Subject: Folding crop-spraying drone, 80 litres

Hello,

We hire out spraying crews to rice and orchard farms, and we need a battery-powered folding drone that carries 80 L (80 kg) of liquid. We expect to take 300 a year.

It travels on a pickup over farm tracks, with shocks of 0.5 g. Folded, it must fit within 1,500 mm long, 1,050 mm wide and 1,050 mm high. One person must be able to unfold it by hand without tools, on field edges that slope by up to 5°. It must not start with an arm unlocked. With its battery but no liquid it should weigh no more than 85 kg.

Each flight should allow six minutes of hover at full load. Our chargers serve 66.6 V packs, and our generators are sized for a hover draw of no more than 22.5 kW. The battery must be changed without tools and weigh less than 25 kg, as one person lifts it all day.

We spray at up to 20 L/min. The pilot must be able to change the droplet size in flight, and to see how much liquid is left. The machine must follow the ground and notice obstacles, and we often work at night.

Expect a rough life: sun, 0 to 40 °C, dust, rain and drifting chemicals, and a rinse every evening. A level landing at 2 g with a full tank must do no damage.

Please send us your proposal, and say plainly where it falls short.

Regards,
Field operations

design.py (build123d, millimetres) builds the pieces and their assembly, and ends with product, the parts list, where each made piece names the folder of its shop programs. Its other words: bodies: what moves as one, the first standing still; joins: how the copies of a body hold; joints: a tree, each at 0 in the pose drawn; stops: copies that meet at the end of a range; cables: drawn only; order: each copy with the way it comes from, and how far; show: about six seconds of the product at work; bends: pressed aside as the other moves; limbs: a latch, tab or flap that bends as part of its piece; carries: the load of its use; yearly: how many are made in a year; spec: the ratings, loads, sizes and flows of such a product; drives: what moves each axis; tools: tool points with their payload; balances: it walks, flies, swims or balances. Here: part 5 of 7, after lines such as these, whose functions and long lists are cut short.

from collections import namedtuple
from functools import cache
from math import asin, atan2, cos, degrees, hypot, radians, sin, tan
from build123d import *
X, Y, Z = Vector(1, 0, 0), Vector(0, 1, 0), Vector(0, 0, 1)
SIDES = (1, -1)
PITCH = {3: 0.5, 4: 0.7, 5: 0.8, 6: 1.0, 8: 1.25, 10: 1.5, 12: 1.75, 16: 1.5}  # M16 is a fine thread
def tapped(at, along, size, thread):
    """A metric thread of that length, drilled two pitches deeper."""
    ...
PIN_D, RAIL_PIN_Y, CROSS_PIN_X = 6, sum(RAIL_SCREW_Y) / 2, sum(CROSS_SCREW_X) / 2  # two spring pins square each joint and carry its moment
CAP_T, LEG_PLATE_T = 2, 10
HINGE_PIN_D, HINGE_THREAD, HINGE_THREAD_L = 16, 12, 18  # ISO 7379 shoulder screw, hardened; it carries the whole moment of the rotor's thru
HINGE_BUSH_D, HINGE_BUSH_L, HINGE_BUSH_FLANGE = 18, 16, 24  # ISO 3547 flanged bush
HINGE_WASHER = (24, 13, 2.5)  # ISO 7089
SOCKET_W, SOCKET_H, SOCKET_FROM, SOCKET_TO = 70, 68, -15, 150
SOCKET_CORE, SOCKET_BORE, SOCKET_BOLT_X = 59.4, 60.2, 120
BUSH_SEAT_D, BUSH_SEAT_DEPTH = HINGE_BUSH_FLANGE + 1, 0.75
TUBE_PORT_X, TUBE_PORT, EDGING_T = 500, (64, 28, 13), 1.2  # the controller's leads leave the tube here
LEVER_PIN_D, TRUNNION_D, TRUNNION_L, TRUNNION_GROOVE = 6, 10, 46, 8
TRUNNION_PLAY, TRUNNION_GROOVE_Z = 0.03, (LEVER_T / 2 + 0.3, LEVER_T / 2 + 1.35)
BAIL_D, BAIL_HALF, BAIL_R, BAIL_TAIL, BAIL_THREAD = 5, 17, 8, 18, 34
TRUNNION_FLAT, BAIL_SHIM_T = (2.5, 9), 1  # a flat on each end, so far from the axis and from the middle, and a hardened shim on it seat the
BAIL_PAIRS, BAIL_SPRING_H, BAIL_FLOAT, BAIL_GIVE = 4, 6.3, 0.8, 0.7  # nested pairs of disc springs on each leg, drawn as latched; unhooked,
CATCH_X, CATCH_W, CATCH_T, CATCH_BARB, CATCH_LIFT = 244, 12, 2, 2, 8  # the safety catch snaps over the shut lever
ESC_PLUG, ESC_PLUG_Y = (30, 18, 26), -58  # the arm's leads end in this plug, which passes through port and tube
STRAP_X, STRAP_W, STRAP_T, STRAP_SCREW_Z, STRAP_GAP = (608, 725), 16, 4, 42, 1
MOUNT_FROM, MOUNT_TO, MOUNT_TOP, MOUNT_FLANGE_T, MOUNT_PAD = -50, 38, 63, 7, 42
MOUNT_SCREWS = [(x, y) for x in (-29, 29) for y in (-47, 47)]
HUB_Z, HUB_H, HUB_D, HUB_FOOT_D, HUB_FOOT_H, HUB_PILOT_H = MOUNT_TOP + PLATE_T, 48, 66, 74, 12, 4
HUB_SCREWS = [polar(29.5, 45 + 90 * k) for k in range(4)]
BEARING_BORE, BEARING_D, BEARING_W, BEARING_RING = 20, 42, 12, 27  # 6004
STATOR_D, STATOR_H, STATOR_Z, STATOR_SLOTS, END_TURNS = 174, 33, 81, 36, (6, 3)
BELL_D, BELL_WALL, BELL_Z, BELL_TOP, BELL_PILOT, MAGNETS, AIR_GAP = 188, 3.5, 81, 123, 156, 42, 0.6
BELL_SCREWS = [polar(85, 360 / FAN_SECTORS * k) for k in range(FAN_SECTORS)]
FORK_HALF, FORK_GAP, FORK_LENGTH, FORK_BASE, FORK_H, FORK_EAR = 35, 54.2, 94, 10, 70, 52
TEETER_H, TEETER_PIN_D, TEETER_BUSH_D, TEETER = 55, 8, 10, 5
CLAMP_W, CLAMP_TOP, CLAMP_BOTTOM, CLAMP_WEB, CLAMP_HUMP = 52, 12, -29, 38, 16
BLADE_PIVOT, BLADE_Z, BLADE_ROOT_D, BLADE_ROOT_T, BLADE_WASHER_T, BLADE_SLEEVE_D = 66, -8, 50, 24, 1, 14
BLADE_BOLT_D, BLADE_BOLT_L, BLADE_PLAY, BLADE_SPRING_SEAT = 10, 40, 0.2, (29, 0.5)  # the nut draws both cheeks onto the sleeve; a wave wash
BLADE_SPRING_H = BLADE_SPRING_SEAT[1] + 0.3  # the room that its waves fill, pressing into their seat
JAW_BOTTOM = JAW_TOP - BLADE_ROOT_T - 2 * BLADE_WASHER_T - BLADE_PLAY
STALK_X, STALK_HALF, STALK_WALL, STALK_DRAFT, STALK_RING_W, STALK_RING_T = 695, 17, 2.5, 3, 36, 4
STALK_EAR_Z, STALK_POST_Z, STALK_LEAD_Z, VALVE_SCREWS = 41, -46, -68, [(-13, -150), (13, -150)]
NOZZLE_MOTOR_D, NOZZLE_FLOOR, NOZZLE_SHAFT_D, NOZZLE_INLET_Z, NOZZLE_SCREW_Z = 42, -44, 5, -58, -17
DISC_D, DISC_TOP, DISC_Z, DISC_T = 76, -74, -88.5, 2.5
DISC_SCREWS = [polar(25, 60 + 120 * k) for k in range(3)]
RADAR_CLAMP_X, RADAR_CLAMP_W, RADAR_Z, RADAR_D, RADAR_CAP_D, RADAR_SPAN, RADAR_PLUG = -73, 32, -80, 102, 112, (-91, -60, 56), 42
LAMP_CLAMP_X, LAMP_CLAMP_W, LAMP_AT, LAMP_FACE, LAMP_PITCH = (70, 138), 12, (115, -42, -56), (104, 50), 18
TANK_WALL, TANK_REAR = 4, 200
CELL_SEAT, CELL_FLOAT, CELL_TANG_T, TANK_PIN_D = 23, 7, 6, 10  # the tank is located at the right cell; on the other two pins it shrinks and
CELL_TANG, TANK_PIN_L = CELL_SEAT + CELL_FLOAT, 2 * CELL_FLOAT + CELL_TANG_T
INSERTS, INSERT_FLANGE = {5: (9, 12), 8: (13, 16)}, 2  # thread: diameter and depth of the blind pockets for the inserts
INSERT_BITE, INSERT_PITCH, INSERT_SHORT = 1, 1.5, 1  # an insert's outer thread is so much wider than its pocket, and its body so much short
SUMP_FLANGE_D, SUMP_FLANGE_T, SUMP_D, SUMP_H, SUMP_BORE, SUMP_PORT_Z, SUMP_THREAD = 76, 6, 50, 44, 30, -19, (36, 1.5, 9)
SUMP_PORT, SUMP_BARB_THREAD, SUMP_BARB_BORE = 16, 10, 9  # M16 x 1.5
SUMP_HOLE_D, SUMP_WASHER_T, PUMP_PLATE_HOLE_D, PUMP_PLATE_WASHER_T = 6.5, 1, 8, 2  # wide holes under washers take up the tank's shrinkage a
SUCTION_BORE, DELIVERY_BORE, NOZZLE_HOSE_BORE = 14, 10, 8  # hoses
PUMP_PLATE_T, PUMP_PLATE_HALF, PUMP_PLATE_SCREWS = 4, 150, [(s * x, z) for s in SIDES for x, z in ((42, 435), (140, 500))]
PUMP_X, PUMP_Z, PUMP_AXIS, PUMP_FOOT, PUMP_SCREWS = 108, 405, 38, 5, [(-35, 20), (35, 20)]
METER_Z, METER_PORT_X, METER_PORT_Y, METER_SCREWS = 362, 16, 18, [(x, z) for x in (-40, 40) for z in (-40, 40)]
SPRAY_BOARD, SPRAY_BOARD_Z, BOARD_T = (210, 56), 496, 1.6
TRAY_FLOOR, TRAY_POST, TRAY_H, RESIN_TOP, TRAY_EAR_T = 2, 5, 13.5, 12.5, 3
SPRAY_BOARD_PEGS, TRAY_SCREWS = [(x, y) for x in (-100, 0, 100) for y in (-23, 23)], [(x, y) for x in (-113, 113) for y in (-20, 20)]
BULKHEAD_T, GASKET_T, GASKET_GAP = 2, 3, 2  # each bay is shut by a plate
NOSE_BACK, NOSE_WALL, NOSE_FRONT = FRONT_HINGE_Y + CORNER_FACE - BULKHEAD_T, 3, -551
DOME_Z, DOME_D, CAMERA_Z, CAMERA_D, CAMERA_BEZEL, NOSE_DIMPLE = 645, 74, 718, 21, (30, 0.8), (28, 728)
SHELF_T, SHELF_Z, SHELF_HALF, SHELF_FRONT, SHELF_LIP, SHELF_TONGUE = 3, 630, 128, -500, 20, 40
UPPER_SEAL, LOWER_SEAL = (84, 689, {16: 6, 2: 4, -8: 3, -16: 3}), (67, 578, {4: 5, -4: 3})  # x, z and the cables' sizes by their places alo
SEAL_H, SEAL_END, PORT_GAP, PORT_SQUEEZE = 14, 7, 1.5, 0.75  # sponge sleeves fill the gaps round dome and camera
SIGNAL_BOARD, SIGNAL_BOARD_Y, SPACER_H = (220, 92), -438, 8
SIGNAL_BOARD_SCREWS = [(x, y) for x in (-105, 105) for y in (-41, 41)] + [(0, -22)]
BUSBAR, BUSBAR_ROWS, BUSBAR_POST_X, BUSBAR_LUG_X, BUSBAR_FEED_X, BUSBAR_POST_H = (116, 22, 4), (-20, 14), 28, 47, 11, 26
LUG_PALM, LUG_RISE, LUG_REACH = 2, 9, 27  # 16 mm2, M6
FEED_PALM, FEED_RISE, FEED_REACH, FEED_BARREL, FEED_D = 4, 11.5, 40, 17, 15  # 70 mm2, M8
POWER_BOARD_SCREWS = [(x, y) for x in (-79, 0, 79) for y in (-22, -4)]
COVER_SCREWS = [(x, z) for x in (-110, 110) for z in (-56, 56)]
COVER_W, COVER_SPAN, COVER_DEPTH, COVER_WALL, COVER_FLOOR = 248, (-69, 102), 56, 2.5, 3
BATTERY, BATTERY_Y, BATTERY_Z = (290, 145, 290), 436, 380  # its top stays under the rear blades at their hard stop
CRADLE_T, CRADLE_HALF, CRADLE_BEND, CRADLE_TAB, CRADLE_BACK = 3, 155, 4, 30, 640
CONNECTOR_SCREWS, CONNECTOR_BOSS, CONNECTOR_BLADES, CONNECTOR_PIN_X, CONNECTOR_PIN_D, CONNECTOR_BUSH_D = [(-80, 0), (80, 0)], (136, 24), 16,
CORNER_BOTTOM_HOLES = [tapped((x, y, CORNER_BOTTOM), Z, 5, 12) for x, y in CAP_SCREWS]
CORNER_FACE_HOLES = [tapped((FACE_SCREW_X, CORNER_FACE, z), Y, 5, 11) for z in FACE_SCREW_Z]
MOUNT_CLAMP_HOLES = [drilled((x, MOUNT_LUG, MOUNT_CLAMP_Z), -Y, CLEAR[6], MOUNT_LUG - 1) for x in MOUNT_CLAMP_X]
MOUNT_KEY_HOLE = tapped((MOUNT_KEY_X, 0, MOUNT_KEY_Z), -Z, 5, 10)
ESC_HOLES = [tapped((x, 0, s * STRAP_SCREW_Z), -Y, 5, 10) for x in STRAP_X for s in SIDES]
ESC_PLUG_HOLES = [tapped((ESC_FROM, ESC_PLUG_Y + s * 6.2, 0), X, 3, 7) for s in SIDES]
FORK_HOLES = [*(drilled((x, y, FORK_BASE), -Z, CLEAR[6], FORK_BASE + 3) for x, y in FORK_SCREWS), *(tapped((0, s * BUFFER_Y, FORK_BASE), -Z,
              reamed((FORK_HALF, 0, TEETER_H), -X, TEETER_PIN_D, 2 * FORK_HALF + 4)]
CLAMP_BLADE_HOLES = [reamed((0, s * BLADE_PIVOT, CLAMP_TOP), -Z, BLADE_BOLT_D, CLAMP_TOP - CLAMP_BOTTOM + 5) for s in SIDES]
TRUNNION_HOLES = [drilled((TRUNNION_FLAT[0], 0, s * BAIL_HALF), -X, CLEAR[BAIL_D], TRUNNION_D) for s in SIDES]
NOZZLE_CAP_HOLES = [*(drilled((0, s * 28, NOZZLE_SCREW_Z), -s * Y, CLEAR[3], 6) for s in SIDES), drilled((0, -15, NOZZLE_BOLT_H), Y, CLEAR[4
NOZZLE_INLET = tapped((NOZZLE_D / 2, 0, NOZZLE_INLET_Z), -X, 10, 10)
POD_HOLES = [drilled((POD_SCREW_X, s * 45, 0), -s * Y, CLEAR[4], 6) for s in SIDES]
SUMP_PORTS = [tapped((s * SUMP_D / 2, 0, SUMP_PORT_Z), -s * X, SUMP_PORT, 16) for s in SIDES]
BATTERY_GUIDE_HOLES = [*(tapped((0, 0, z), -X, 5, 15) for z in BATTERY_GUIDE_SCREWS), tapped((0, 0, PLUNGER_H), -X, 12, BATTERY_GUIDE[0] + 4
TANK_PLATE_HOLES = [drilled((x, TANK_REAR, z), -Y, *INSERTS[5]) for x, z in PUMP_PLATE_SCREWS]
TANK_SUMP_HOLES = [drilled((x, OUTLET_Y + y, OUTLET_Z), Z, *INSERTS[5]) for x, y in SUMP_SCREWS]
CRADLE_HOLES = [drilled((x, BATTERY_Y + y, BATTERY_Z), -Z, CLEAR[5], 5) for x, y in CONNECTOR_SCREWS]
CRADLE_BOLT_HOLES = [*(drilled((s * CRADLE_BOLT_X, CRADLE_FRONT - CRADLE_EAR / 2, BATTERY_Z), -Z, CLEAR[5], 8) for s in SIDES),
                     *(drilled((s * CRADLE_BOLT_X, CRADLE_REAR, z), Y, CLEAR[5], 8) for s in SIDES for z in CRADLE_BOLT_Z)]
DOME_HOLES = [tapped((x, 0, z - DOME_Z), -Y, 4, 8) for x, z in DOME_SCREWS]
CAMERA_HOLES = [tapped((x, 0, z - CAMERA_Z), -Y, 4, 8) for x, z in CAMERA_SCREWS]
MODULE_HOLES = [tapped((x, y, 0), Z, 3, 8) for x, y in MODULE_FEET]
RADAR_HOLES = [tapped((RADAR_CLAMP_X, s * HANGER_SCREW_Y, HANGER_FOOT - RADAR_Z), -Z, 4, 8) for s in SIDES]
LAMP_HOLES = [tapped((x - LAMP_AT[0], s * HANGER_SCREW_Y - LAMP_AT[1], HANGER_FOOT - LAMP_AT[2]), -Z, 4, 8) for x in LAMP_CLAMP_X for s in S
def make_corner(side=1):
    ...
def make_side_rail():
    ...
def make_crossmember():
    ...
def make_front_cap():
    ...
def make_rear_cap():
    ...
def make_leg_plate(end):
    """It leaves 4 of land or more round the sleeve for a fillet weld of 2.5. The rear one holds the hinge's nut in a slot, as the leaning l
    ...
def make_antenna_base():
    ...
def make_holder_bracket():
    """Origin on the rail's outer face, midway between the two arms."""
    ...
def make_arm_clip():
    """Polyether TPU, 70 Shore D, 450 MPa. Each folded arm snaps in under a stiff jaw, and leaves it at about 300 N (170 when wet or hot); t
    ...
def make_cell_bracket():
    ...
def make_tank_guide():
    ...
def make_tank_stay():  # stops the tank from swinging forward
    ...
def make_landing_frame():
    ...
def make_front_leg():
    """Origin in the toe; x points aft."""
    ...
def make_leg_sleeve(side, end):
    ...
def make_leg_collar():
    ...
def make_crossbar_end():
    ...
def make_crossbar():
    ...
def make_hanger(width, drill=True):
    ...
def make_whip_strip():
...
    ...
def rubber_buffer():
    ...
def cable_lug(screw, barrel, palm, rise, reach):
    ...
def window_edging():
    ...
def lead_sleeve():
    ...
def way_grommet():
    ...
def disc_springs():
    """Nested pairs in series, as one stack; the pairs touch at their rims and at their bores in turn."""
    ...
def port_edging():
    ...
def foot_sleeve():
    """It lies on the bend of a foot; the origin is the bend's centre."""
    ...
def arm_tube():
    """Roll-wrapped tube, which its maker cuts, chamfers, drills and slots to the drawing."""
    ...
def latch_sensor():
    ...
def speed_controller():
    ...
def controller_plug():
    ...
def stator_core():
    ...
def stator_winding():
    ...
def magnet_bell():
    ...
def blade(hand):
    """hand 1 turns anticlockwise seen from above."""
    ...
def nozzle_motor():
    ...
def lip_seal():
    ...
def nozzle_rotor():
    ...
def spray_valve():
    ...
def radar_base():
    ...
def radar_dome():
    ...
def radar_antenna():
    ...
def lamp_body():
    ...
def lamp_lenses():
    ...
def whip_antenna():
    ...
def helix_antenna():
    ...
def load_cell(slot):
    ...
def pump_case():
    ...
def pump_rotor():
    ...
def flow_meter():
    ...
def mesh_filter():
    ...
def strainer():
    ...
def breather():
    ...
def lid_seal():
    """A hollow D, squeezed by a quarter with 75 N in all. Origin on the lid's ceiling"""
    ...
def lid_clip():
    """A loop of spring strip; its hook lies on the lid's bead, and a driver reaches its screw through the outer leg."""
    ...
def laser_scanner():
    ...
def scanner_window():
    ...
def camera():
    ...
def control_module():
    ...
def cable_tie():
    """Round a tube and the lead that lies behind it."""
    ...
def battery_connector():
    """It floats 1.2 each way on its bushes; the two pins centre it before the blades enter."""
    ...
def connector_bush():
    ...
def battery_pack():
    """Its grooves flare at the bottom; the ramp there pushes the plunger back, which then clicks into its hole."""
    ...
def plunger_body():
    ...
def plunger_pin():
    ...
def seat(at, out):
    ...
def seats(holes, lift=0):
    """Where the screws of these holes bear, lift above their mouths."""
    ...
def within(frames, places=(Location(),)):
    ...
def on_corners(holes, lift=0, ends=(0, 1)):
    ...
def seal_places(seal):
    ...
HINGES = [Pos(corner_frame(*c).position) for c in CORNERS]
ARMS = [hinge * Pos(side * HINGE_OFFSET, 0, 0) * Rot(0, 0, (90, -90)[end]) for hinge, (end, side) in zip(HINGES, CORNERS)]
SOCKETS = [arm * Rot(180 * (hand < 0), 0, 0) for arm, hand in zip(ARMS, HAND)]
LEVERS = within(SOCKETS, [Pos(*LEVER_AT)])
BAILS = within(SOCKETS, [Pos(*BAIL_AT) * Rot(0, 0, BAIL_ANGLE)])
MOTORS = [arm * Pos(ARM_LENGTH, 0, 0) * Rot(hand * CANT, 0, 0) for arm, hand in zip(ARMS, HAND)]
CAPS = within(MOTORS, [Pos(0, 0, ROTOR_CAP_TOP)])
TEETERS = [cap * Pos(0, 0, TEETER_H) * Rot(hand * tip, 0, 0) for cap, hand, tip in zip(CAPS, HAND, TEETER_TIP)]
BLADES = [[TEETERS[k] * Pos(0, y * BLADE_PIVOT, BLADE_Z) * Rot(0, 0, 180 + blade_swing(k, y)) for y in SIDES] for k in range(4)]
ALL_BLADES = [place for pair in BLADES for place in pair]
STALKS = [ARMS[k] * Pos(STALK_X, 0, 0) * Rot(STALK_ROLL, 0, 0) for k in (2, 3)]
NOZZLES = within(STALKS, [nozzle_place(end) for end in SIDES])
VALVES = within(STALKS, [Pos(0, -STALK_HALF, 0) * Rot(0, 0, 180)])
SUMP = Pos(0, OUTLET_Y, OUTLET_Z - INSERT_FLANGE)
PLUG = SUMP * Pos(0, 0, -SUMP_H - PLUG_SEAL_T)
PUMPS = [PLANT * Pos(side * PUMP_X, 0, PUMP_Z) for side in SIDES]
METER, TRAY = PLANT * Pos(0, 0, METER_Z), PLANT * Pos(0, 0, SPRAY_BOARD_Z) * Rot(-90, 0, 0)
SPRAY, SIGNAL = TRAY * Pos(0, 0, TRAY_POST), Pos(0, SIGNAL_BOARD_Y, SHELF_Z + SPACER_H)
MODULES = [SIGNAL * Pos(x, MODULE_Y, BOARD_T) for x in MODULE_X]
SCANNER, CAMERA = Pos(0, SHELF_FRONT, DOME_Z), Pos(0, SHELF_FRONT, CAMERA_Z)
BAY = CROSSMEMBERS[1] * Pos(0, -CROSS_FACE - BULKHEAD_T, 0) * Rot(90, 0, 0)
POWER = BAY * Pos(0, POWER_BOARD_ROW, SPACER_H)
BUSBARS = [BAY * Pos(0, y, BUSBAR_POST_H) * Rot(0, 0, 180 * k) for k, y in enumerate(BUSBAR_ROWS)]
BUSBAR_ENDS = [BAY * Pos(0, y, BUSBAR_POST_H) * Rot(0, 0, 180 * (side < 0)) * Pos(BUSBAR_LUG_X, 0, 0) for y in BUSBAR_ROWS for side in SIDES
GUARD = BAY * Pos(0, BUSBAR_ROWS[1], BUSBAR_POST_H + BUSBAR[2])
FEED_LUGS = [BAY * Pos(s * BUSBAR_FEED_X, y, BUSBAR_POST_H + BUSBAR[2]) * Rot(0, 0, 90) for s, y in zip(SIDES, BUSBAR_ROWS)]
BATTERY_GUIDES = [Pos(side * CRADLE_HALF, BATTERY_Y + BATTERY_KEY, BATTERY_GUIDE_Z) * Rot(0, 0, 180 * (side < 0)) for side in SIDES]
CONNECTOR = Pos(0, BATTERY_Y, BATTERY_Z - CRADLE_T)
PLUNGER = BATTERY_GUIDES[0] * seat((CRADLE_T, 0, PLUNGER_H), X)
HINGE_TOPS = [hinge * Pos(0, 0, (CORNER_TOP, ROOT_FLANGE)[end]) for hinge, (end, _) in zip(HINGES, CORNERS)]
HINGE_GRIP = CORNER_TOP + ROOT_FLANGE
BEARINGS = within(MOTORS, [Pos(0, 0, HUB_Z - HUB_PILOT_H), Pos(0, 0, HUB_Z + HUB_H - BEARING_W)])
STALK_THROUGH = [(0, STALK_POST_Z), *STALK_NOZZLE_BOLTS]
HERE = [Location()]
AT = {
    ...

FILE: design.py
    "Sump screw": seats(TANK_SUMP_HOLES, INSERT_FLANGE + SUMP_FLANGE_T + SUMP_WASHER_T),
    "Sump barb": within([SUMP], seats(SUMP_PORTS)),
    "Filter": [PLUG * Pos(0, 0, SUMP_THREAD[2])],
    "Plug seal": [PLUG],
    "Filter plug": [PLUG],
    "Pump plate": [Pos(0, TANK_REAR + INSERT_FLANGE, 0)],
    "Pump plate washer": seats(TANK_PLATE_HOLES, INSERT_FLANGE + PUMP_PLATE_T),
    "Pump plate screw": seats(TANK_PLATE_HOLES, INSERT_FLANGE + PUMP_PLATE_T + PUMP_PLATE_WASHER_T),
    "Pump": PUMPS,
    "Pump rotor": within(PUMPS, [Pos(0, PUMP_AXIS, 0)]),
    "Flow meter": [METER],
    "Pump screw": within(PUMPS, [seat((x, PUMP_FOOT, z), Y) for x, z in PUMP_SCREWS]) + within([METER], [seat((x, PUMP_FOOT, z), Y) for x, z in METER_SCREWS]),
    "Spray board tray": [TRAY],
    "Spray board": [SPRAY],
    "Potting": [TRAY],
    "Tray screw": within([TRAY], [Pos(x, y, TRAY_EAR_T) for x, y in TRAY_SCREWS]),
    "Bulkhead spacer": [seat((x, NOSE_BACK + BULKHEAD_T + BULKHEAD_SPACER, z), -Y) for x, z in SHELF_SCREWS],
    "Bulkhead": HERE,
    "Nose gasket": [Pos(0, NOSE_BACK, 0)],
    "Upper cable seal": seal_places(UPPER_SEAL),
    "Lower cable seal": seal_places(LOWER_SEAL),

    "Shelf": HERE,
    "Shelf screw, thread lock": [seat((x, NOSE_BACK - SHELF_T, z), -Y) for x, z in SHELF_SCREWS],
    "Board spacer": within([SIGNAL], [Pos(x, y, -SPACER_H) for x, y in SIGNAL_BOARD_SCREWS]) + within([POWER], [Pos(x, y, -SPACER_H) for x, y in POWER_BOARD_SCREWS]),
    "Board screw": within([SIGNAL], [Pos(x, y, BOARD_T) for x, y in SIGNAL_BOARD_SCREWS]) + within([POWER], [Pos(x, y, BOARD_T) for x, y in POWER_BOARD_SCREWS]),
    "Signal board": [SIGNAL],
    "Flight controller": MODULES[:1],
    "Positioning module": MODULES[1:2],
    "Receiver module": MODULES[2:],
    "Module screw": within(MODULES, seats(MODULE_HOLES, BOARD_T)),
    "Laser scanner": [SCANNER],
    "Scanner window": [SCANNER],
    "Camera": [CAMERA],
    "Camera screw": within([SCANNER], seats(DOME_HOLES, SHELF_T)) + within([CAMERA], seats(CAMERA_HOLES, SHELF_T)),
    "Nose cover": HERE,
    "Scanner seal": [seat((0, NOSE_FRONT, DOME_Z), Y)],
    "Camera seal": [seat((0, NOSE_FRONT, CAMERA_Z), Y)],
    "Nose screw": on_corners(CORNER_FACE_HOLES, BULKHEAD_T + NOSE_WALL, [0]),
    "Bay plate": [BAY],
    "Bay gasket": [BAY],
    "Lead block": [BAY],

    "Busbar post": within([BAY], [Pos(s * BUSBAR_POST_X, y) for y in BUSBAR_ROWS for s in SIDES]),
    "Busbar": BUSBARS,
    "Busbar screw": within(BUSBARS[:1], [Pos(s * BUSBAR_POST_X, 0, BUSBAR[2]) for s in SIDES]),
    "Lug guard": [GUARD],
    "Guard screw": within([GUARD], seats(GUARD_HOLES)),
    "Cable lug": within(BUSBAR_ENDS, [Pos(0, 0, BUSBAR[2]), Rot(180, 0, 0)]),
    "Lug bolt": within(BUSBAR_ENDS, [Pos(0, 0, BUSBAR[2] + LUG_PALM)]),
    "Lug nut": within(BUSBAR_ENDS, [seat((0, 0, -LUG_PALM), -Z)]),
    "Feed lug": FEED_LUGS,
    "Feed bolt": within(FEED_LUGS, [Pos(0, 0, FEED_PALM)]),
    "Feed nut": within(FEED_LUGS, [seat((0, 0, -BUSBAR[2]), -Z)]),
    "Power board": [POWER],
    "Rear cover": [BAY],
    "Rear cover screw": within([BAY], [Pos(x, y, COVER_FLOOR) for x, y in COVER_SCREWS]),
    "Battery cradle": HERE,
    "Right cradle side": HERE,
    "Left cradle side": HERE,
    "Cradle bolt": seats(CRADLE_BOLT_HOLES),
    "Cradle nut": [seat(hole.at + hole.along * 2 * CRADLE_T, hole.along) for hole in CRADLE_BOLT_HOLES],
    "Cradle screw": on_corners(CORNER_FACE_HOLES, CRADLE_T, [1]),
    "Cradle top screw": on_corners(CORNER_BOTTOM_HOLES[:2], CAP_T + CRADLE_T, [1]),
    "Battery guide": BATTERY_GUIDES,
    "Battery guide screw": within(BATTERY_GUIDES, seats(BATTERY_GUIDE_HOLES[:2], CRADLE_T)),
    "Battery connector": [CONNECTOR],
    "Connector bush": within([CONNECTOR], [Pos(x, y) for x, y in CONNECTOR_SCREWS]),
    "Connector screw": seats(CRADLE_HOLES),
    "Connector nut": within([CONNECTOR], [seat((x, y, -8), -Z) for x, y in CONNECTOR_SCREWS]),
    "Battery": [Pos(0, BATTERY_Y, BATTERY_Z)],
    "Plunger body": [PLUNGER],
    "Plunger pin": [PLUNGER],

    "Hinge pin": HINGE_TOPS,
    "Hinge washer": within(HINGE_TOPS[:2], [seat((0, 0, -HINGE_GRIP), -Z)]),
    "Hinge nut": [top * Pos(0, 0, -HINGE_GRIP - HINGE_WASHER[2] * (k < 2)) * Rot(180, 0, 0) for k, top in enumerate(HINGE_TOPS)],
    "Arm socket": SOCKETS,
    "Hinge bush": within(HINGES, [seat((0, 0, s * (SOCKET_H / 2 - BUSH_SEAT_DEPTH)), s * Z) for s in SIDES]),
    "Arm tube": SOCKETS,
    "Port edging": within(SOCKETS, [Pos(TUBE_PORT_X, 0, 0)]),
    "Socket bolt": within(ARMS, [Pos(SOCKET_BOLT_X, 0, SOCKET_H / 2)]),
    "Socket nut": within(ARMS, [seat((SOCKET_BOLT_X, 0, -SOCKET_H / 2), -Z)]),
    "Lever pin": within(LEVERS, [Pos(0, 0, -12)]),
    "Latch lever": LEVERS,
    "Latch catch": within(SOCKETS, [Pos(CATCH_X, 0, 0)]),
    "Trunnion": BAILS,
    "Trunnion clip": within(BAILS, [Pos(0, 0, s * sum(TRUNNION_GROOVE_Z) / 2 - 0.5) for s in SIDES]),
    "Bail": BAILS,
    "Bail nut": within(BAILS, [seat((TRUNNION_PLAY - TRUNNION_D / 2 - BAIL_FLOAT, 0, s * BAIL_HALF), -X) for s in SIDES]),
    "Trunnion shim": within(BAILS, seats(TRUNNION_HOLES)),
    "Bail spring": within(BAILS, seats(TRUNNION_HOLES, BAIL_SHIM_T)),
    "Bail shim": within(BAILS, seats(TRUNNION_HOLES, BAIL_SHIM_T + BAIL_SPRING_H)),
    "Bail lock nut": within(BAILS, seats(TRUNNION_HOLES, 2 * BAIL_SHIM_T + BAIL_SPRING_H)),
    "Speed controller": SOCKETS,
    "Controller plug": SOCKETS,
    "Plug screw": within(SOCKETS, seats(ESC_PLUG_HOLES, ESC_PLUG[0])),
    "Controller strap": within(SOCKETS, [Pos(x, 0, 0) for x in STRAP_X]),
    "Strap screw": within(SOCKETS, seats(ESC_HOLES, STRAP_GAP + STRAP_T)),
    "Motor mount": MOTORS,
    "Mount clamp screw": within(MOTORS, seats(MOUNT_CLAMP_HOLES)),

    "Mount key screw": within(MOTORS, seats([MOUNT_KEY_HOLE])),
    "Pod": MOTORS,
    "Pod screw": within(MOTORS, seats(POD_HOLES)),
    "Motor plate": within(MOTORS, [Pos(0, 0, MOUNT_TOP)]),
    "Motor screw": within(MOTORS, [seat((x, y, MOUNT_TOP - MOUNT_FLANGE_T), -Z) for x, y in MOUNT_SCREWS]),
    "Stator hub": within(MOTORS, [Pos(0, 0, HUB_Z)]),
    "Hub screw": within(MOTORS, [seat((x, y, MOUNT_TOP), -Z) for x, y in HUB_SCREWS]),
    "Stator key": within(MOTORS, [Pos(0, 0, HUB_Z) * Location(KEY_FLOOR)]),
    "Stator": within(MOTORS, [Pos(0, 0, STATOR_Z)]),
    "Stator winding": within(MOTORS, [Pos(0, 0, STATOR_Z)]),
    "Bearing outer ring": BEARINGS,
    "Bearing inner ring": BEARINGS,
    "Bearing spacer": within(MOTORS, [Pos(0, 0, HUB_Z - HUB_PILOT_H + BEARING_W)]),
    "Bearing spring": within(MOTORS, [Pos(0, 0, HUB_Z + HUB_FLOOR)]),
    "Rotor shaft": CAPS,
    "Shaft washer": within(MOTORS, [seat((0, 0, HUB_Z - HUB_PILOT_H), -Z)]),
    "Shaft screw, thread lock": within(MOTORS, [seat((0, 0, HUB_Z - HUB_PILOT_H - 3), -Z)]),
    "Rotor cap": CAPS,
    "Magnet bell": within(MOTORS, [Pos(0, 0, BELL_TOP)]),
    "Bell screw, thread lock": within(CAPS, [Pos(x, y) for x, y in BELL_SCREWS]),
    "Teeter fork": CAPS,
    "Fork screw, thread lock": within(CAPS, seats(FORK_HOLES[:4])),
    "Teeter buffer": within(CAPS, seats(FORK_HOLES[4:6])),
    "Teeter pin": within(CAPS, seats(FORK_HOLES[6:])),
    "Teeter washer": within(CAPS, [seat((-FORK_HALF, 0, TEETER_H), -X)]),
    "Teeter nut": within(CAPS, [seat((-FORK_HALF - 1.6, 0, TEETER_H), -X)]),
    "Blade clamp": TEETERS,
    "Teeter bush": within(TEETERS, [seat((s * CLAMP_W / 2, 0, 0), s * X) for s in SIDES]),
    "Blade bolt": within(TEETERS, seats(CLAMP_BLADE_HOLES)),
    "Blade nut washer": within(TEETERS, [seat((0, s * BLADE_PIVOT, CLAMP_BOTTOM), -Z) for s in SIDES]),
    "Blade nut": within(TEETERS, [seat((0, s * BLADE_PIVOT, CLAMP_BOTTOM - 1.6), -Z) for s in SIDES]),
    "Blade sleeve": within(ALL_BLADES, [Pos(0, 0, JAW_BOTTOM - BLADE_Z)]),
    "Blade washer": within(ALL_BLADES, [Pos(0, 0, BLADE_ROOT_T / 2), Pos(0, 0, JAW_BOTTOM - BLADE_Z)]),
    "Blade spring": within(ALL_BLADES, [Pos(0, 0, JAW_BOTTOM - BLADE_Z + BLADE_WASHER_T)]),
    "CCW blade": BLADES[0] + BLADES[3],
    "CW blade": BLADES[1] + BLADES[2],

    "Stalk half": within(STALKS, [Location(), Rot(0, 0, 180)]),
    "Stalk bolt": within(STALKS, [seat((x, STALK_HALF, z), Y) for x, z in STALK_THROUGH + VALVE_SCREWS]),
    "Stalk collar bolt": within(STALKS, [seat((0, STALK_RING_T, STALK_EAR_Z), Y)]),
    "Stalk nut": within(STALKS, [*(seat((x, -STALK_HALF, z), -Y) for x, z in STALK_THROUGH), seat((0, -STALK_RING_T, STALK_EAR_Z), -Y)]),
    "Spray valve": VALVES,
    "Nozzle cap": NOZZLES,
    "Nozzle cap screw": within(NOZZLES, seats(NOZZLE_CAP_HOLES[:2], 0.05)),
    "Nozzle housing": NOZZLES,
    "Nozzle barb": within(NOZZLES, seats([NOZZLE_INLET])),
    "Nozzle seal": within(NOZZLES, [Pos(0, 0, NOZZLE_FLOOR)]),
    "Nozzle motor": NOZZLES,
    "Nozzle motor rotor": NOZZLES,
    "Disc cone": NOZZLES,
    "Disc plate": NOZZLES,
    "Disc screw": within(NOZZLES, [seat((x, y, DISC_Z - DISC_T), -Z) for x, y in DISC_SCREWS]),
    "Disc hub screw, thread lock": within(NOZZLES, [seat((0, 0, DISC_Z - DISC_T), -Z)]),
}


def copies(name, piece):
    return [place * piece for place in AT[name]]


if __name__ == "__main__":
    assembly = Compound(children=[
        *copies("Right corner", make_corner(1)),  # Right corner
        *copies("Left corner", make_corner(-1)),  # Left corner
        *copies("Side rail", make_side_rail()),  # Side rail
        *copies("Crossmember", make_crossmember()),  # Crossmember
        *copies("Window edging", window_edging()),  # Window edging
        *copies("Rail screw", cap_screw(6, 55)),  # Rail screw
        *copies("Rail pin", spring_pin(PIN_D, 50)),  # Rail pin
        *copies("Crossmember screw", cap_screw(6, 60)),  # Crossmember screw
        *copies("Crossmember pin", spring_pin(PIN_D, 60)),  # Crossmember pin
        *copies("Guide screw", cap_screw(6, 65)),  # Guide screw
        *copies("Tank guide", make_tank_guide()),  # Tank guide
        *copies("Tank stay", make_tank_stay()),  # Tank stay
        *copies("Stay screw", cap_screw(5, 16)),  # Stay screw
        *copies("Front cap", make_front_cap()),  # Front cap
        *copies("Rear cap", make_rear_cap()),  # Rear cap
        *copies("Cap screw, thread lock", button_screw(5, 12)),  # Cap screw, thread lock
        *copies("Antenna base", make_antenna_base()),  # Antenna base
        *copies("Antenna screw", cap_screw(4, 10)),  # Antenna screw
        *copies("Positioning antenna", helix_antenna()),  # Positioning antenna
        *copies("Latch sensor", latch_sensor()),  # Latch sensor
        *copies("Sensor screw", button_screw(3, 8)),  # Sensor screw
        *copies("Lead sleeve", lead_sleeve()),  # Lead sleeve
        *copies("Way grommet", way_grommet()),  # Way grommet
        *copies("Holder bracket", make_holder_bracket()),  # Holder bracket
        *copies("Holder screw, thread lock", cap_screw(5, 10)),  # Holder screw, thread lock
        *copies("Arm clip", make_arm_clip()),  # Arm clip
        *copies("Clip ferrule", clip_ferrule()),  # Clip ferrule
        *copies("Clip screw", cap_screw(5, 40)),  # Clip screw
        *copies("Clip nut", nut(5)),  # Clip nut
        *copies("Cell bracket", make_cell_bracket()),  # Cell bracket
        *copies("Cell bracket screw", cap_screw(5, 10)),  # Cell bracket screw
        *copies("Load cell", load_cell(0)),  # Load cell
        *copies("Front load cell", load_cell(10)),  # Front load cell
        *copies("Cell screw", cap_screw(5, 16)),  # Cell screw
        *copies("Tank screw", shoulder_screw(TANK_PIN_D, TANK_PIN_L, 8, 13)),  # Tank screw
        *copies("Tank spacer", make_ring(18, TANK_PIN_D + 0.2, CELL_FLOAT - 0.2)),  # Tank spacer
        *copies("Front leg plate", make_leg_plate(0)),  # Front leg plate
        *copies("Rear leg plate", make_leg_plate(1)),  # Rear leg plate
        *copies("Leg plate screw", cap_screw(5, 20)),  # Leg plate screw
        *copies("Front right leg sleeve", make_leg_sleeve(1, 0)),  # Front right leg sleeve
        *copies("Front left leg sleeve", make_leg_sleeve(-1, 0)),  # Front left leg sleeve
        *copies("Rear right leg sleeve", make_leg_sleeve(1, 1)),  # Rear right leg sleeve
        *copies("Rear left leg sleeve", make_leg_sleeve(-1, 1)),  # Rear left leg sleeve
        *copies("Leg bolt", button_screw(5, 45)),  # Leg bolt
        *copies("Leg nut", nut(5)),  # Leg nut
        *copies("Landing frame", make_landing_frame()),  # Landing frame
        *copies("Front leg", make_front_leg()),  # Front leg
        *copies("Foot", foot_sleeve()),  # Foot
        *copies("Leg collar", make_leg_collar()),  # Leg collar
        *copies("Collar bolt", cap_screw(6, 30)),  # Collar bolt
        *copies("Collar clamp screw", cap_screw(5, 16)),  # Collar clamp screw
        *copies("Collar nut", nut(6)),  # Collar nut
        *copies("Crossbar end", make_crossbar_end()),  # Crossbar end
        *copies("Crossbar bolt", button_screw(5, 45)),  # Crossbar bolt
        *copies("Crossbar nut", nut(5)),  # Crossbar nut
        *copies("Crossbar", make_crossbar()),  # Crossbar
        *copies("Radar clamp", make_hanger(RADAR_CLAMP_W)),  # Radar clamp
        *copies("Lamp clamp", make_hanger(LAMP_CLAMP_W)),  # Lamp clamp
        *copies("Hanger clamp screw", cap_screw(4, 16)),  # Hanger clamp screw
        *copies("Hanger foot screw", cap_screw(4, 12)),  # Hanger foot screw
        *copies("Radar base", radar_base()),  # Radar base
        *copies("Radar dome", radar_dome()),  # Radar dome
        *copies("Radar antenna", radar_antenna()),  # Radar antenna
        *copies("Lamp", lamp_body()),  # Lamp
        *copies("Lamp lenses", lamp_lenses()),  # Lamp lenses
        *copies("Cable tie", cable_tie()),  # Cable tie
        *copies("Whip strip", make_whip_strip()),  # Whip strip
        *copies("Radio antenna", whip_antenna()),  # Radio antenna
        *copies("Whip screw", button_screw(5, 10)),  # Whip screw
        *copies("Tank", make_tank()),  # Tank
        *copies("Tank insert", blind_insert(5)),  # Tank insert
        *copies("Tank pin insert", blind_insert(8)),  # Tank pin insert
        *copies("Tank saddle", make_tank_saddle()),  # Tank saddle
        *copies("Saddle screw", cap_screw(5, 12)),  # Saddle screw
        *copies("Strainer", strainer()),  # Strainer
        *copies("Lid gasket", lid_seal()),  # Lid gasket
        *copies("Lid", make_lid()),  # Lid
        *copies("Breather", breather()),  # Breather
        *copies("Lid clip", lid_clip()),  # Lid clip
        *copies("Lid clip screw", button_screw(5, 10)),  # Lid clip screw
        *copies("Sump gasket", make_sump_gasket()),  # Sump gasket
        *copies("Sump", make_sump()),  # Sump
        *copies("Sump washer", make_ring(10, 5.3, SUMP_WASHER_T)),  # Sump washer
        *copies("Sump screw", cap_screw(5, 16)),  # Sump screw
        *copies("Sump barb", hose_barb(SUMP_PORT, SUMP_BARB_THREAD, 19, SUCTION_BORE, 22, SUMP_BARB_BORE)),  # Sump barb
        *copies("Filter", mesh_filter()),  # Filter
        *copies("Plug seal", make_ring(42, 33.4, 2)),  # Plug seal
        *copies("Filter plug", make_filter_plug()),  # Filter plug
        *copies("Pump plate", make_pump_plate()),  # Pump plate
        *copies("Pump plate washer", make_ring(15, 5.3, PUMP_PLATE_WASHER_T)),  # Pump plate washer
        *copies("Pump plate screw", cap_screw(5, 16)),  # Pump plate screw
        *copies("Pump", pump_case()),  # Pump
        *copies("Pump rotor", pump_rotor()),  # Pump rotor
        *copies("Flow meter", flow_meter()),  # Flow meter
        *copies("Pump screw", cap_screw(4, 10)),  # Pump screw
        *copies("Spray board tray", make_spray_tray()),  # Spray board tray
        *copies("Spray board", make_spray_board()),  # Spray board
        *copies("Potting", potting()),  # Potting
        *copies("Tray screw", cap_screw(4, 8)),  # Tray screw
        *copies("Bulkhead spacer", pillar(4, 10, BULKHEAD_SPACER, 6)),  # Bulkhead spacer
        *copies("Bulkhead", make_bulkhead()),  # Bulkhead
        *copies("Nose gasket", make_nose_gasket()),  # Nose gasket
        *copies("Upper cable seal", cable_seal(UPPER_SEAL[2])),  # Upper cable seal
        *copies("Lower cable seal", cable_seal(LOWER_SEAL[2])),  # Lower cable seal
        *copies("Shelf", make_shelf()),  # Shelf
        *copies("Shelf screw, thread lock", cap_screw(4, 10)),  # Shelf screw, thread lock
        *copies("Board spacer", pillar(3, 5.5, SPACER_H, 7)),  # Board spacer
        *copies("Board screw", cap_screw(3, 6)),  # Board screw
        *copies("Signal board", make_signal_board()),  # Signal board
        *copies("Flight controller", control_module()),  # Flight controller
        *copies("Positioning module", control_module()),  # Positioning module
        *copies("Receiver module", control_module()),  # Receiver module
        *copies("Module screw", cap_screw(3, 8)),  # Module screw
        *copies("Laser scanner", laser_scanner()),  # Laser scanner
        *copies("Scanner window", scanner_window()),  # Scanner window
        *copies("Camera", camera()),  # Camera
        *copies("Camera screw", cap_screw(4, 8)),  # Camera screw
        *copies("Nose cover", make_nose()),  # Nose cover
        *copies("Scanner seal", make_ring(DOME_D + 2 * PORT_GAP, DOME_D - 2 * PORT_SQUEEZE, NOSE_WALL)),  # Scanner seal
        *copies("Camera seal", make_ring(CAMERA_D + 2 * PORT_GAP, CAMERA_D - 2 * PORT_SQUEEZE, NOSE_WALL)),  # Camera seal
        *copies("Nose screw", cap_screw(5, 14)),  # Nose screw
        *copies("Bay plate", make_bay_plate()),  # Bay plate
        *copies("Bay gasket", make_bay_gasket()),  # Bay gasket
        *copies("Lead block", make_lead_block()),  # Lead block
        *copies("Busbar post", pillar(5, 16, BUSBAR_POST_H, 7)),  # Busbar post
        *copies("Busbar", make_busbar()),  # Busbar
        *copies("Busbar screw", cap_screw(5, 12)),  # Busbar screw
        *copies("Lug guard", make_lug_guard()),  # Lug guard
        *copies("Guard screw", cap_screw(5, 16)),  # Guard screw
        *copies("Cable lug", cable_lug(6, 12, LUG_PALM, LUG_RISE, LUG_REACH)),  # Cable lug
        *copies("Lug bolt", cap_screw(6, 16)),  # Lug bolt
        *copies("Lug nut", nut(6)),  # Lug nut
        *copies("Feed lug", cable_lug(8, FEED_BARREL, FEED_PALM, FEED_RISE, FEED_REACH)),  # Feed lug
        *copies("Feed bolt", cap_screw(8, 20)),  # Feed bolt
        *copies("Feed nut", nut(8)),  # Feed nut
        *copies("Power board", make_power_board()),  # Power board
        *copies("Rear cover", make_rear_cover()),  # Rear cover
        *copies("Rear cover screw", cap_screw(4, 10)),  # Rear cover screw
        *copies("Battery cradle", make_battery_cradle()),  # Battery cradle
        *copies("Right cradle side", make_cradle_side(1)),  # Right cradle side
        *copies("Left cradle side", make_cradle_side(-1)),  # Left cradle side
        *copies("Cradle bolt", button_screw(5, 14)),  # Cradle bolt
        *copies("Cradle nut", nut(5)),  # Cradle nut
        *copies("Cradle screw", cap_screw(5, 12)),  # Cradle screw
        *copies("Cradle top screw", cap_screw(5, 16)),  # Cradle top screw
        *copies("Battery guide", make_battery_guide()),  # Battery guide
        *copies("Battery guide screw", cap_screw(5, 16)),  # Battery guide screw
        *copies("Battery connector", battery_connector()),  # Battery connector
        *copies("Connector bush", connector_bush()),  # Connector bush
        *copies("Connector screw", button_screw(5, 20)),  # Connector screw
        *copies("Connector nut", nut(5)),  # Connector nut
        *copies("Battery", battery_pack()),  # Battery
        *copies("Plunger body", plunger_body()),  # Plunger body
        *copies("Plunger pin", plunger_pin()),  # Plunger pin
        *copies("Hinge pin", shoulder_screw(HINGE_PIN_D, HINGE_GRIP, HINGE_THREAD, HINGE_THREAD_L)),  # Hinge pin
        *copies("Hinge washer", make_ring(*HINGE_WASHER)),  # Hinge washer
        *copies("Hinge nut", nut(HINGE_THREAD)),  # Hinge nut
        *copies("Arm socket", make_arm_socket()),  # Arm socket
        *copies("Hinge bush", flanged_bush(HINGE_PIN_D, HINGE_BUSH_D, HINGE_BUSH_L, HINGE_BUSH_FLANGE)),  # Hinge bush
        *copies("Arm tube", arm_tube()),  # Arm tube
        *copies("Port edging", port_edging()),  # Port edging
        *copies("Socket bolt", cap_screw(6, 80)),  # Socket bolt
        *copies("Socket nut", nut(6)),  # Socket nut
        *copies("Lever pin", dowel(LEVER_PIN_D, 24)),  # Lever pin
        *copies("Latch lever", make_latch_lever()),  # Latch lever
        *copies("Latch catch", make_latch_catch()),  # Latch catch
        *copies("Trunnion", make_trunnion()),  # Trunnion
        *copies("Trunnion clip", e_clip()),  # Trunnion clip
        *copies("Bail", make_bail()),  # Bail
        *copies("Bail nut", nut(5, lock=False)),  # Bail nut
        *copies("Trunnion shim", make_ring(10, 5.1, BAIL_SHIM_T)),  # Trunnion shim
        *copies("Bail spring", disc_springs()),  # Bail spring
        *copies("Bail shim", make_ring(10, 5.1, BAIL_SHIM_T)),  # Bail shim
        *copies("Bail lock nut", nut(5)),  # Bail lock nut
        *copies("Speed controller", speed_controller()),  # Speed controller
        *copies("Controller plug", controller_plug()),  # Controller plug
        *copies("Plug screw", cap_screw(3, 35)),  # Plug screw
        *copies("Controller strap", make_controller_strap()),  # Controller strap
        *copies("Strap screw", cap_screw(5, 12)),  # Strap screw
        *copies("Motor mount", make_motor_mount()),  # Motor mount
        *copies("Mount clamp screw", cap_screw(6, 20)),  # Mount clamp screw
        *copies("Mount key screw", cap_screw(5, 10)),  # Mount key screw
        *copies("Pod", make_pod()),  # Pod
        *copies("Pod screw", button_screw(4, 10)),  # Pod screw
        *copies("Motor plate", make_motor_plate()),  # Motor plate
        *copies("Motor screw", cap_screw(6, 16)),  # Motor screw
        *copies("Stator hub", make_stator_hub()),  # Stator hub
        *copies("Hub screw", cap_screw(5, 16)),  # Hub screw
        *copies("Stator key", parallel_key()),  # Stator key
        *copies("Stator", stator_core()),  # Stator
        *copies("Stator winding", stator_winding()),  # Stator winding
        *copies("Bearing outer ring", bearing_ring(BEARING_D, BEARING_RING + 0.2, 0)),  # Bearing outer ring
        *copies("Bearing inner ring", bearing_ring(BEARING_BORE, BEARING_RING, 0.1)),  # Bearing inner ring
        *copies("Bearing spacer", make_bearing_spacer()),  # Bearing spacer
        *copies("Bearing spring", make_ring(41.4, 36, HUB_SPRING_H)),  # Bearing spring
        *copies("Rotor shaft", make_rotor_shaft()),  # Rotor shaft
        *copies("Shaft washer", make_ring(26, 8.4, 3)),  # Shaft washer
        *copies("Shaft screw, thread lock", cap_screw(8, 16)),  # Shaft screw, thread lock
        *copies("Rotor cap", make_rotor_cap()),  # Rotor cap
        *copies("Magnet bell", magnet_bell()),  # Magnet bell
        *copies("Bell screw, thread lock", button_screw(4, 16)),  # Bell screw, thread lock
        *copies("Teeter fork", make_teeter_fork()),  # Teeter fork
        *copies("Fork screw, thread lock", cap_screw(6, 20)),  # Fork screw, thread lock
        *copies("Teeter buffer", rubber_buffer()),  # Teeter buffer
        *copies("Teeter pin", shoulder_screw(TEETER_PIN_D, 2 * FORK_HALF, 6, 11)),  # Teeter pin
        *copies("Teeter washer", make_ring(12, 6.4, 1.6)),  # Teeter washer
        *copies("Teeter nut", nut(6)),  # Teeter nut
        *copies("Blade clamp", make_blade_clamp()),  # Blade clamp
        *copies("Teeter bush", flanged_bush(TEETER_PIN_D, TEETER_BUSH_D, 11, 15)),  # Teeter bush
        *copies("Blade bolt", shoulder_screw(BLADE_BOLT_D, BLADE_BOLT_L, 8, 13, head=0.3)),  # Blade bolt
        *copies("Blade nut washer", make_ring(16, 8.4, 1.6)),  # Blade nut washer
        *copies("Blade nut", nut(8)),  # Blade nut
        *copies("Blade sleeve", make_blade_sleeve()),  # Blade sleeve
        *copies("Blade washer", make_ring(46, BLADE_SLEEVE_D + 0.1, BLADE_WASHER_T)),  # Blade washer
        *copies("Blade spring", make_ring(28, 15, BLADE_SPRING_H)),  # Blade spring
        *copies("CCW blade", blade(1)),  # CCW blade
        *copies("CW blade", blade(-1)),  # CW blade
        *copies("Stalk half", make_stalk_half()),  # Stalk half
        *copies("Stalk bolt", cap_screw(4, 40)),  # Stalk bolt
        *copies("Stalk collar bolt", cap_screw(4, 16)),  # Stalk collar bolt
        *copies("Stalk nut", nut(4)),  # Stalk nut
        *copies("Spray valve", spray_valve()),  # Spray valve
        *copies("Nozzle cap", make_nozzle_cap()),  # Nozzle cap
        *copies("Nozzle cap screw", button_screw(3, 12)),  # Nozzle cap screw
        *copies("Nozzle housing", make_nozzle_housing()),  # Nozzle housing
        *copies("Nozzle barb", hose_barb(10, 8, 12, NOZZLE_HOSE_BORE, 18, 5.5)),  # Nozzle barb
        *copies("Nozzle seal", lip_seal()),  # Nozzle seal
        *copies("Nozzle motor", nozzle_motor()),  # Nozzle motor
        *copies("Nozzle motor rotor", nozzle_rotor()),  # Nozzle motor rotor
        *copies("Disc cone", make_disc_cone()),  # Disc cone
        *copies("Disc plate", make_disc_plate()),  # Disc plate
        *copies("Disc screw", tapping_screw(2.2, 9.5)),  # Disc screw
        *copies("Disc hub screw, thread lock", button_screw(3, 8)),  # Disc hub screw, thread lock
    ])


ALU, SHEET, ACETAL, NYLON = "aluminium 6061-T6", "aluminium 5052-H32", "acetal (POM)", "PA6-GF30"
ANODISED, COATED, BLACK, CHARCOAL = "#26272a anodised aluminium", "#222224 paint", "#202022 plastic", "#37393e plastic"
MOTOR_UNIT = "frameless outrunner motor kit 174 x 33, 36 slots, 42 poles, sensorless, 40 rpm/V, 40 N m lasting, 55 N m peak"
NOZZLE_UNIT = "sealed brushless motor 42 x 40 with its own driver, 66 V 450 W, 0.25 N m, 15000 rpm"
PUMP_UNIT = "self-priming diaphragm pump with a brushless motor and its own driver, 66 V 200 W, 12 L/min, lifts 2 m dry"
RADAR_UNIT = "rotating millimetre-wave radar with its motor and encoder, 12 V 12 W, IP67"
LAMP_UNIT = "ten-LED work lamp 12 V 15 W, IP67"
SCANNER_UNIT = "dome laser scanner with Ethernet, 12 V 7 W, IP67"
CELL_UNIT = "shear-beam load cell 100 kg, 3 to 10 V, IP67, with a lift-off tang"
PLUNGER_UNIT = "spring indexing plunger M12, pin 8, which a quarter turn of its knob locks out"


def made(folder, material, finish):
    return {"folder": folder, "material": material, "finish": finish}


def standard(name, finish="stainless steel"):
    return {"bought": name, "finish": finish}


def unit(name, material, finish, grams, threads=()):
    return {"bought": name, "material": material, "finish": finish, "grams": grams} | ({"threads": list(threads)} if threads else {})


def male(d, top, bottom):
    return {"male": True, "d": d, "pitch": PITCH[d], "from": [0, 0, top], "to": [0, 0, bottom]}


def female(holes):
    return [{"male": False, "d": h.tap, "pitch": PITCH[h.tap], "from": h.at, "to": h.at + h.along * h.thread} for h in holes]


def insert_threads(size):
    d, length = insert_grip(size)
    return [*female([tapped((0, 0, INSERT_FLANGE), -Z, size, INSERT_FLANGE + INSERTS[size][1] - 3)]), {"male": True, "d": d, "pitch": -INSERT_PITCH, "from": [0, 0, 0], "to": [0, 0, -length]}]


SUMP_FEMALE = {"male": False, "d": SUMP_THREAD[0], "pitch": SUMP_THREAD[1], "from": [0, 0, -SUMP_H], "to": [0, 0, SUMP_THREAD[2] - SUMP_H]}
PLUG_MALE = {"male": True, "d": SUMP_THREAD[0], "pitch": SUMP_THREAD[1], "from": [0, 0, SUMP_THREAD[2]], "to": [0, 0, PLUG_RELIEF]}
SHIM = unit("hard shim ring DIN 988 5 x 10 x 1", "stainless spring steel 301", "stainless steel", 0.5)

# Screws in tapped metal go in with thread lock, and through bolts have lock nuts.
# Stainless 420 is bought hardened and tempered to 30 HRC, but for the bail's wire.
PIECES = {
    "Right corner": made("corner_right", ALU, ANODISED),
    "Left corner": made("corner_left", ALU, ANODISED),
    "Side rail": made("side_rail", ALU, ANODISED),
    "Crossmember": made("crossmember", ALU, ANODISED),
    "Window edging": unit("rubber edge strip for cable openings, cut to length", "rubber EPDM", "black rubber", 2),
    "Rail screw": standard("ISO4762 M6x55"),
    "Rail pin": unit("spring pin ISO 8752 6 x 50", "stainless spring steel 301", "stainless steel", 7),
    "Crossmember screw": standard("ISO4762 M6x60"),
    "Crossmember pin": unit("spring pin ISO 8752 6 x 60", "stainless spring steel 301", "stainless steel", 8),
    "Guide screw": standard("ISO4762 M6x65"),
    "Tank guide": made("tank_guide", SHEET, ANODISED),
    "Tank stay": made("tank_stay", ACETAL, BLACK),
    "Stay screw": standard("ISO4762 M5x16"),
    "Front cap": made("front_cap", SHEET, ANODISED),
    "Rear cap": made("rear_cap", SHEET, ANODISED),
    "Cap screw, thread lock": standard("ISO7380 M5x12", "blackened steel"),
    "Antenna base": made("antenna_base", ACETAL, CHARCOAL),
    "Antenna screw": standard("ISO4762 M4x10"),
    "Positioning antenna": unit("GNSS helix antenna, M12 stud", "ASA", CHARCOAL, 45, [male(12, 0, -12)]),
    "Latch sensor": unit("flat inductive proximity sensor 12 V, 2 mm range, IP67", "PBT-GF30", BLACK, 8),
    "Sensor screw": standard("ISO7380 M3x8"),
    "Lead sleeve": unit("rubber sleeve 3 x 5 x 8", "rubber EPDM", "black rubber", 0.13),
    "Way grommet": unit("multi-hole grommet 25 mm, for cables of 8, 4 and 8", "rubber EPDM", "black rubber", 3),
    "Holder bracket": made("holder_bracket", SHEET, ANODISED),
    "Holder screw, thread lock": standard("ISO4762 M5x10"),
    "Arm clip": made("arm_clip", "TPU", "black rubber"),
    "Clip ferrule": unit("top-hat spacer sleeve 5.4 x 8 x 25", "stainless steel 304", "stainless steel", 9),
    "Clip screw": standard("ISO4762 M5x40"),
    "Clip nut": standard("ISO7040 M5"),
    "Cell bracket": made("cell_bracket", ALU, ANODISED),
    "Cell bracket screw": standard("ISO4762 M5x10"),
    "Load cell": unit(CELL_UNIT, "aluminium 6061-T6", "aluminium", 150),
    "Front load cell": unit(CELL_UNIT + ", slotted", "aluminium 6061-T6", "aluminium", 150),
    "Cell screw": standard("ISO4762 M5x16"),
    "Tank screw": unit("shoulder screw ISO 7379 10 x 20, M8", "stainless steel 420", "stainless steel", 28, [male(8, -TANK_PIN_L, -TANK_PIN_L - 13)]),
    "Tank spacer": unit("spacer sleeve 10.2 x 18 x 6.8", "acetal (POM)", BLACK, 2),
    "Front leg plate": made("leg_plate_front", SHEET, COATED),
    "Rear leg plate": made("leg_plate_rear", SHEET, COATED),
    "Leg plate screw": standard("ISO4762 M5x20"),
    "Front right leg sleeve": made("leg_sleeve_front_right", ALU, COATED),
    "Front left leg sleeve": made("leg_sleeve_front_left", ALU, COATED),
    "Rear right leg sleeve": made("leg_sleeve_rear_right", ALU, COATED),
    "Rear left leg sleeve": made("leg_sleeve_rear_left", ALU, COATED),
    "Leg bolt": standard("ISO7380 M5x45"),
    "Leg nut": standard("ISO7040 M5"),
    "Landing frame": made("landing_frame", ALU, ANODISED),
    "Front leg": made("front_leg", ALU, ANODISED),
    "Foot": unit("rubber skid sleeve 30 x 38 x 85", "rubber EPDM", "#a9aaa6 rubber", 40),
    "Leg collar": made("leg_collar", ALU, ANODISED),
    "Collar bolt": standard("ISO4762 M6x30"),
    "Collar clamp screw": standard("ISO4762 M5x16"),
    "Collar nut": standard("ISO7040 M6"),
    "Crossbar end": made("crossbar_end", ALU, ANODISED),
    "Crossbar bolt": standard("ISO7380 M5x45"),
    "Crossbar nut": standard("ISO7040 M5"),
    "Crossbar": made("crossbar", ALU, ANODISED),
    "Radar clamp": made("radar_clamp", ALU, ANODISED),
    "Lamp clamp": made("lamp_clamp", ALU, ANODISED),
    "Hanger clamp screw": standard("ISO4762 M4x16"),
    "Hanger foot screw": standard("ISO4762 M4x12", "blackened steel"),

    "Radar base": unit(RADAR_UNIT, "aluminium A380", ANODISED, 380, female(RADAR_HOLES)),
    "Radar dome": unit(RADAR_UNIT, "PC", "#686c74 plastic", 140),
    "Radar antenna": unit(RADAR_UNIT, "aluminium 6061-T6", "aluminium", 110),
    "Lamp": unit(LAMP_UNIT, "aluminium A380", ANODISED, 190, female(LAMP_HOLES)),
    "Lamp lenses": unit(LAMP_UNIT, "PC", "#e8e8e4 plastic", 12),
    "Cable tie": unit("cable tie 4.8 x 160, UV-proof", "PA66", BLACK, 1),
    "Whip strip": made("whip_strip", SHEET, ANODISED),
    "Radio antenna": unit("2.4 GHz rod antenna", "ASA", BLACK, 14, female([tapped((0, 0, 0), X, 5, 10)])),
    "Whip screw": standard("ISO7380 M5x10"),
    "Tank": made("tank", "HDPE", "#f1f0ec plastic"),
    "Tank insert": unit("blind thread-forming insert for plastics, with collar, M5 in 10 x 1.5", "stainless steel 316", "stainless steel", 6, insert_threads(5)),
    "Tank pin insert": unit("blind thread-forming insert for plastics, with collar, M8 in 14 x 1.5", "stainless steel 316", "stainless steel", 12, insert_threads(8)),
    "Tank saddle": made("tank_saddle", SHEET, ANODISED),
    "Saddle screw": standard("ISO4762 M5x12"),
    "Strainer": unit("filler strainer basket, 30 mesh", "PP", BLACK, 50),
    "Lid gasket": unit("hollow D seal 6 x 6, joined into a ring", "rubber EPDM", "black rubber", 10),
    "Lid": made("lid", "ASA", CHARCOAL),
    "Breather": unit("push-in breather valve 12 mm", "PP", BLACK, 2),
    "Lid clip": unit("stainless spring clip for lids", "stainless spring steel 301", "blackened steel", 5) | {"flexible": True},
    "Lid clip screw": standard("ISO7380 M5x10"),
    "Sump gasket": made("sump_gasket", "rubber FKM", "black rubber"),
    "Sump": made("sump", ACETAL, BLACK) | {"threads": [SUMP_FEMALE]},
    "Sump washer": standard("ISO7089 M5"),
    "Sump screw": standard("ISO4762 M5x16"),
    "Sump barb": unit("hose barb M16 x 1.5 to 14 mm", "PP", BLACK, 4, [male(SUMP_PORT, 0, -SUMP_BARB_THREAD)]),
    "Filter": unit("filter cartridge 26 x 33, 50 mesh", "stainless steel 316", "stainless steel", 9),
    "Plug seal": unit("flat seal 33 x 42 x 2, 55 Shore A", "rubber FKM", "black rubber", 2),
    "Filter plug": made("filter_plug", ACETAL, BLACK) | {"threads": [PLUG_MALE]},
    "Pump plate": made("pump_plate", SHEET, ANODISED),
    "Pump plate washer": unit("heavy washer DIN 7349 5.3 x 15 x 2", "stainless steel 304", "stainless steel", 2.4),
    "Pump plate screw": standard("ISO4762 M5x16"),
    "Pump": unit(PUMP_UNIT, "PPS-GF40", BLACK, 630),
    "Pump rotor": unit(PUMP_UNIT, "stainless steel 303", "stainless steel", 220),
    "Flow meter": unit("two-channel ultrasonic flow meter 12 V, 30 L/min", "PP", BLACK, 210),
    "Pump screw": standard("ISO4762 M4x10"),
    "Spray board tray": made("spray_tray", "PA12", BLACK),
    "Spray board": made("spray_board", "FR4", "green"),
    "Potting": unit("two-part polyurethane potting compound", "polyurethane", "#55565a rubber", 120),
    "Tray screw": standard("ISO4762 M4x8"),
    "Bulkhead spacer": unit("hexagon spacer M4 x 8, male and female", "stainless steel 303", "stainless steel", 5, [male(4, 0, -6), *female([tapped((0, 0, BULKHEAD_SPACER), -Z, 4, 7)])]),
    "Bulkhead": made("bulkhead", SHEET, "#a6a8a5 anodised aluminium"),
    "Nose gasket": made("nose_gasket", "foam", "#8b8d8a rubber"),
    "Upper cable seal": unit("slit grommet for cables of 6, 4, 3 and 3", "rubber EPDM", "black rubber", 4),
    "Lower cable seal": unit("slit grommet for cables of 5 and 3", "rubber EPDM", "black rubber", 2),
    "Shelf": made("shelf", SHEET, ANODISED),
    "Shelf screw, thread lock": standard("ISO4762 M4x10"),
    "Board spacer": unit("hexagon spacer M3 x 8, male and female", "stainless steel 303", "stainless steel", 1.5, [male(3, 0, -7), *female([tapped((0, 0, SPACER_H), -Z, 3, 7)])]),
    "Board screw": standard("ISO4762 M3x6"),
    "Signal board": made("signal_board", "FR4", "green"),
    "Flight controller": unit("flight controller module with two IMUs on dampers, barometer, two CAN ports, Ethernet and two supply inputs, 5 V 4 W", "aluminium 6061-T6", ANODISED, 110, female(MODULE_HOLES)),
    "Positioning module": unit("RTK positioning module, 5 V 2 W", "aluminium 6061-T6", ANODISED, 100, female(MODULE_HOLES)),
    "Receiver module": unit("radio receiver and video link module, 12 V 6 W", "aluminium 6061-T6", ANODISED, 100, female(MODULE_HOLES)),
    "Module screw": standard("ISO4762 M3x8"),
    "Laser scanner": unit(SCANNER_UNIT, "aluminium A380", ANODISED, 230, female(DOME_HOLES)),
    "Scanner window": unit(SCANNER_UNIT, "PC", "#08080a plastic", 35),
    "Camera": unit("flight camera 12 V 2 W, IP67", "aluminium 6061-T6", BLACK, 45, female(CAMERA_HOLES)),
    "Camera screw": standard("ISO4762 M4x8"),
    "Nose cover": made("nose_cover", "ASA", "#a6a8a5 plastic"),
    "Scanner seal": unit("closed-cell EPDM sponge sleeve 72.5 x 77 x 3", "foam", "black rubber", 0.3),
    "Camera seal": unit("closed-cell EPDM sponge sleeve 19.5 x 24 x 3", "foam", "black rubber", 0.1),
    "Nose screw": standard("ISO4762 M5x14", "blackened steel"),
    "Bay plate": made("bay_plate", SHEET, ANODISED),
    "Bay gasket": made("bay_gasket", "foam", "black rubber"),
    "Lead block": made("lead_block", "rubber EPDM", "black rubber"),
    "Busbar post": unit("standoff insulator M5 x 26", "bakelite", "#8c2f24 plastic", 14, [male(5, 0, -7), *female([tapped((0, 0, BUSBAR_POST_H), -Z, 5, 11)])]),
    "Busbar": made("busbar", "copper", "tin"),
    "Busbar screw": standard("ISO4762 M5x12"),
    "Lug guard": made("lug_guard", "phenolic laminate", "#8c5a2b plastic"),
    "Guard screw": standard("ISO4762 M5x16"),
    "Cable lug": unit("tubular cable lug 16 mm2, M6", "copper", "tin", 14),
    "Lug bolt": standard("ISO4762 M6x16"),
    "Lug nut": standard("ISO7040 M6"),
    "Feed lug": unit("tubular cable lug 70 mm2, M8", "copper", "tin", 36),
    "Feed bolt": standard("ISO4762 M8x20"),
    "Feed nut": standard("ISO7040 M8"),
    "Power board": made("power_board", "FR4", "green"),
    "Rear cover": made("rear_cover", "ASA", CHARCOAL),
    "Rear cover screw": standard("ISO4762 M4x10"),
    "Battery cradle": made("battery_cradle", SHEET, ANODISED),
    "Right cradle side": made("cradle_side_right", SHEET, ANODISED),
    "Left cradle side": made("cradle_side_left", SHEET, ANODISED),
    "Cradle bolt": standard("ISO7380 M5x14"),
    "Cradle nut": standard("ISO7040 M5"),
    "Cradle screw": standard("ISO4762 M5x12"),
    "Cradle top screw": standard("ISO4762 M5x16"),
    "Battery guide": made("battery_guide", ACETAL, BLACK),
    "Battery guide screw": standard("ISO4762 M5x16"),
    "Battery connector": unit("16-blade floating battery connector with guide pins and data contacts, 100 V, 640 A lasting, 1000 A for 10 s", "PBT-GF30 V0", BLACK, 340),
    "Connector bush": unit("flanged rubber bush 12 x 8 on a steel top-hat sleeve", "rubber EPDM", "black rubber", 4),
    "Connector screw": standard("ISO7380 M5x20"),
    "Connector nut": standard("ISO7040 M5"),
    "Battery": unit("lithium battery pack 18S 66.6 V 42 Ah, with BMS protection, thermistor, fuse, pre-charge and power switch", "PC-ABS V0", "#3a3c40 plastic", 19000),
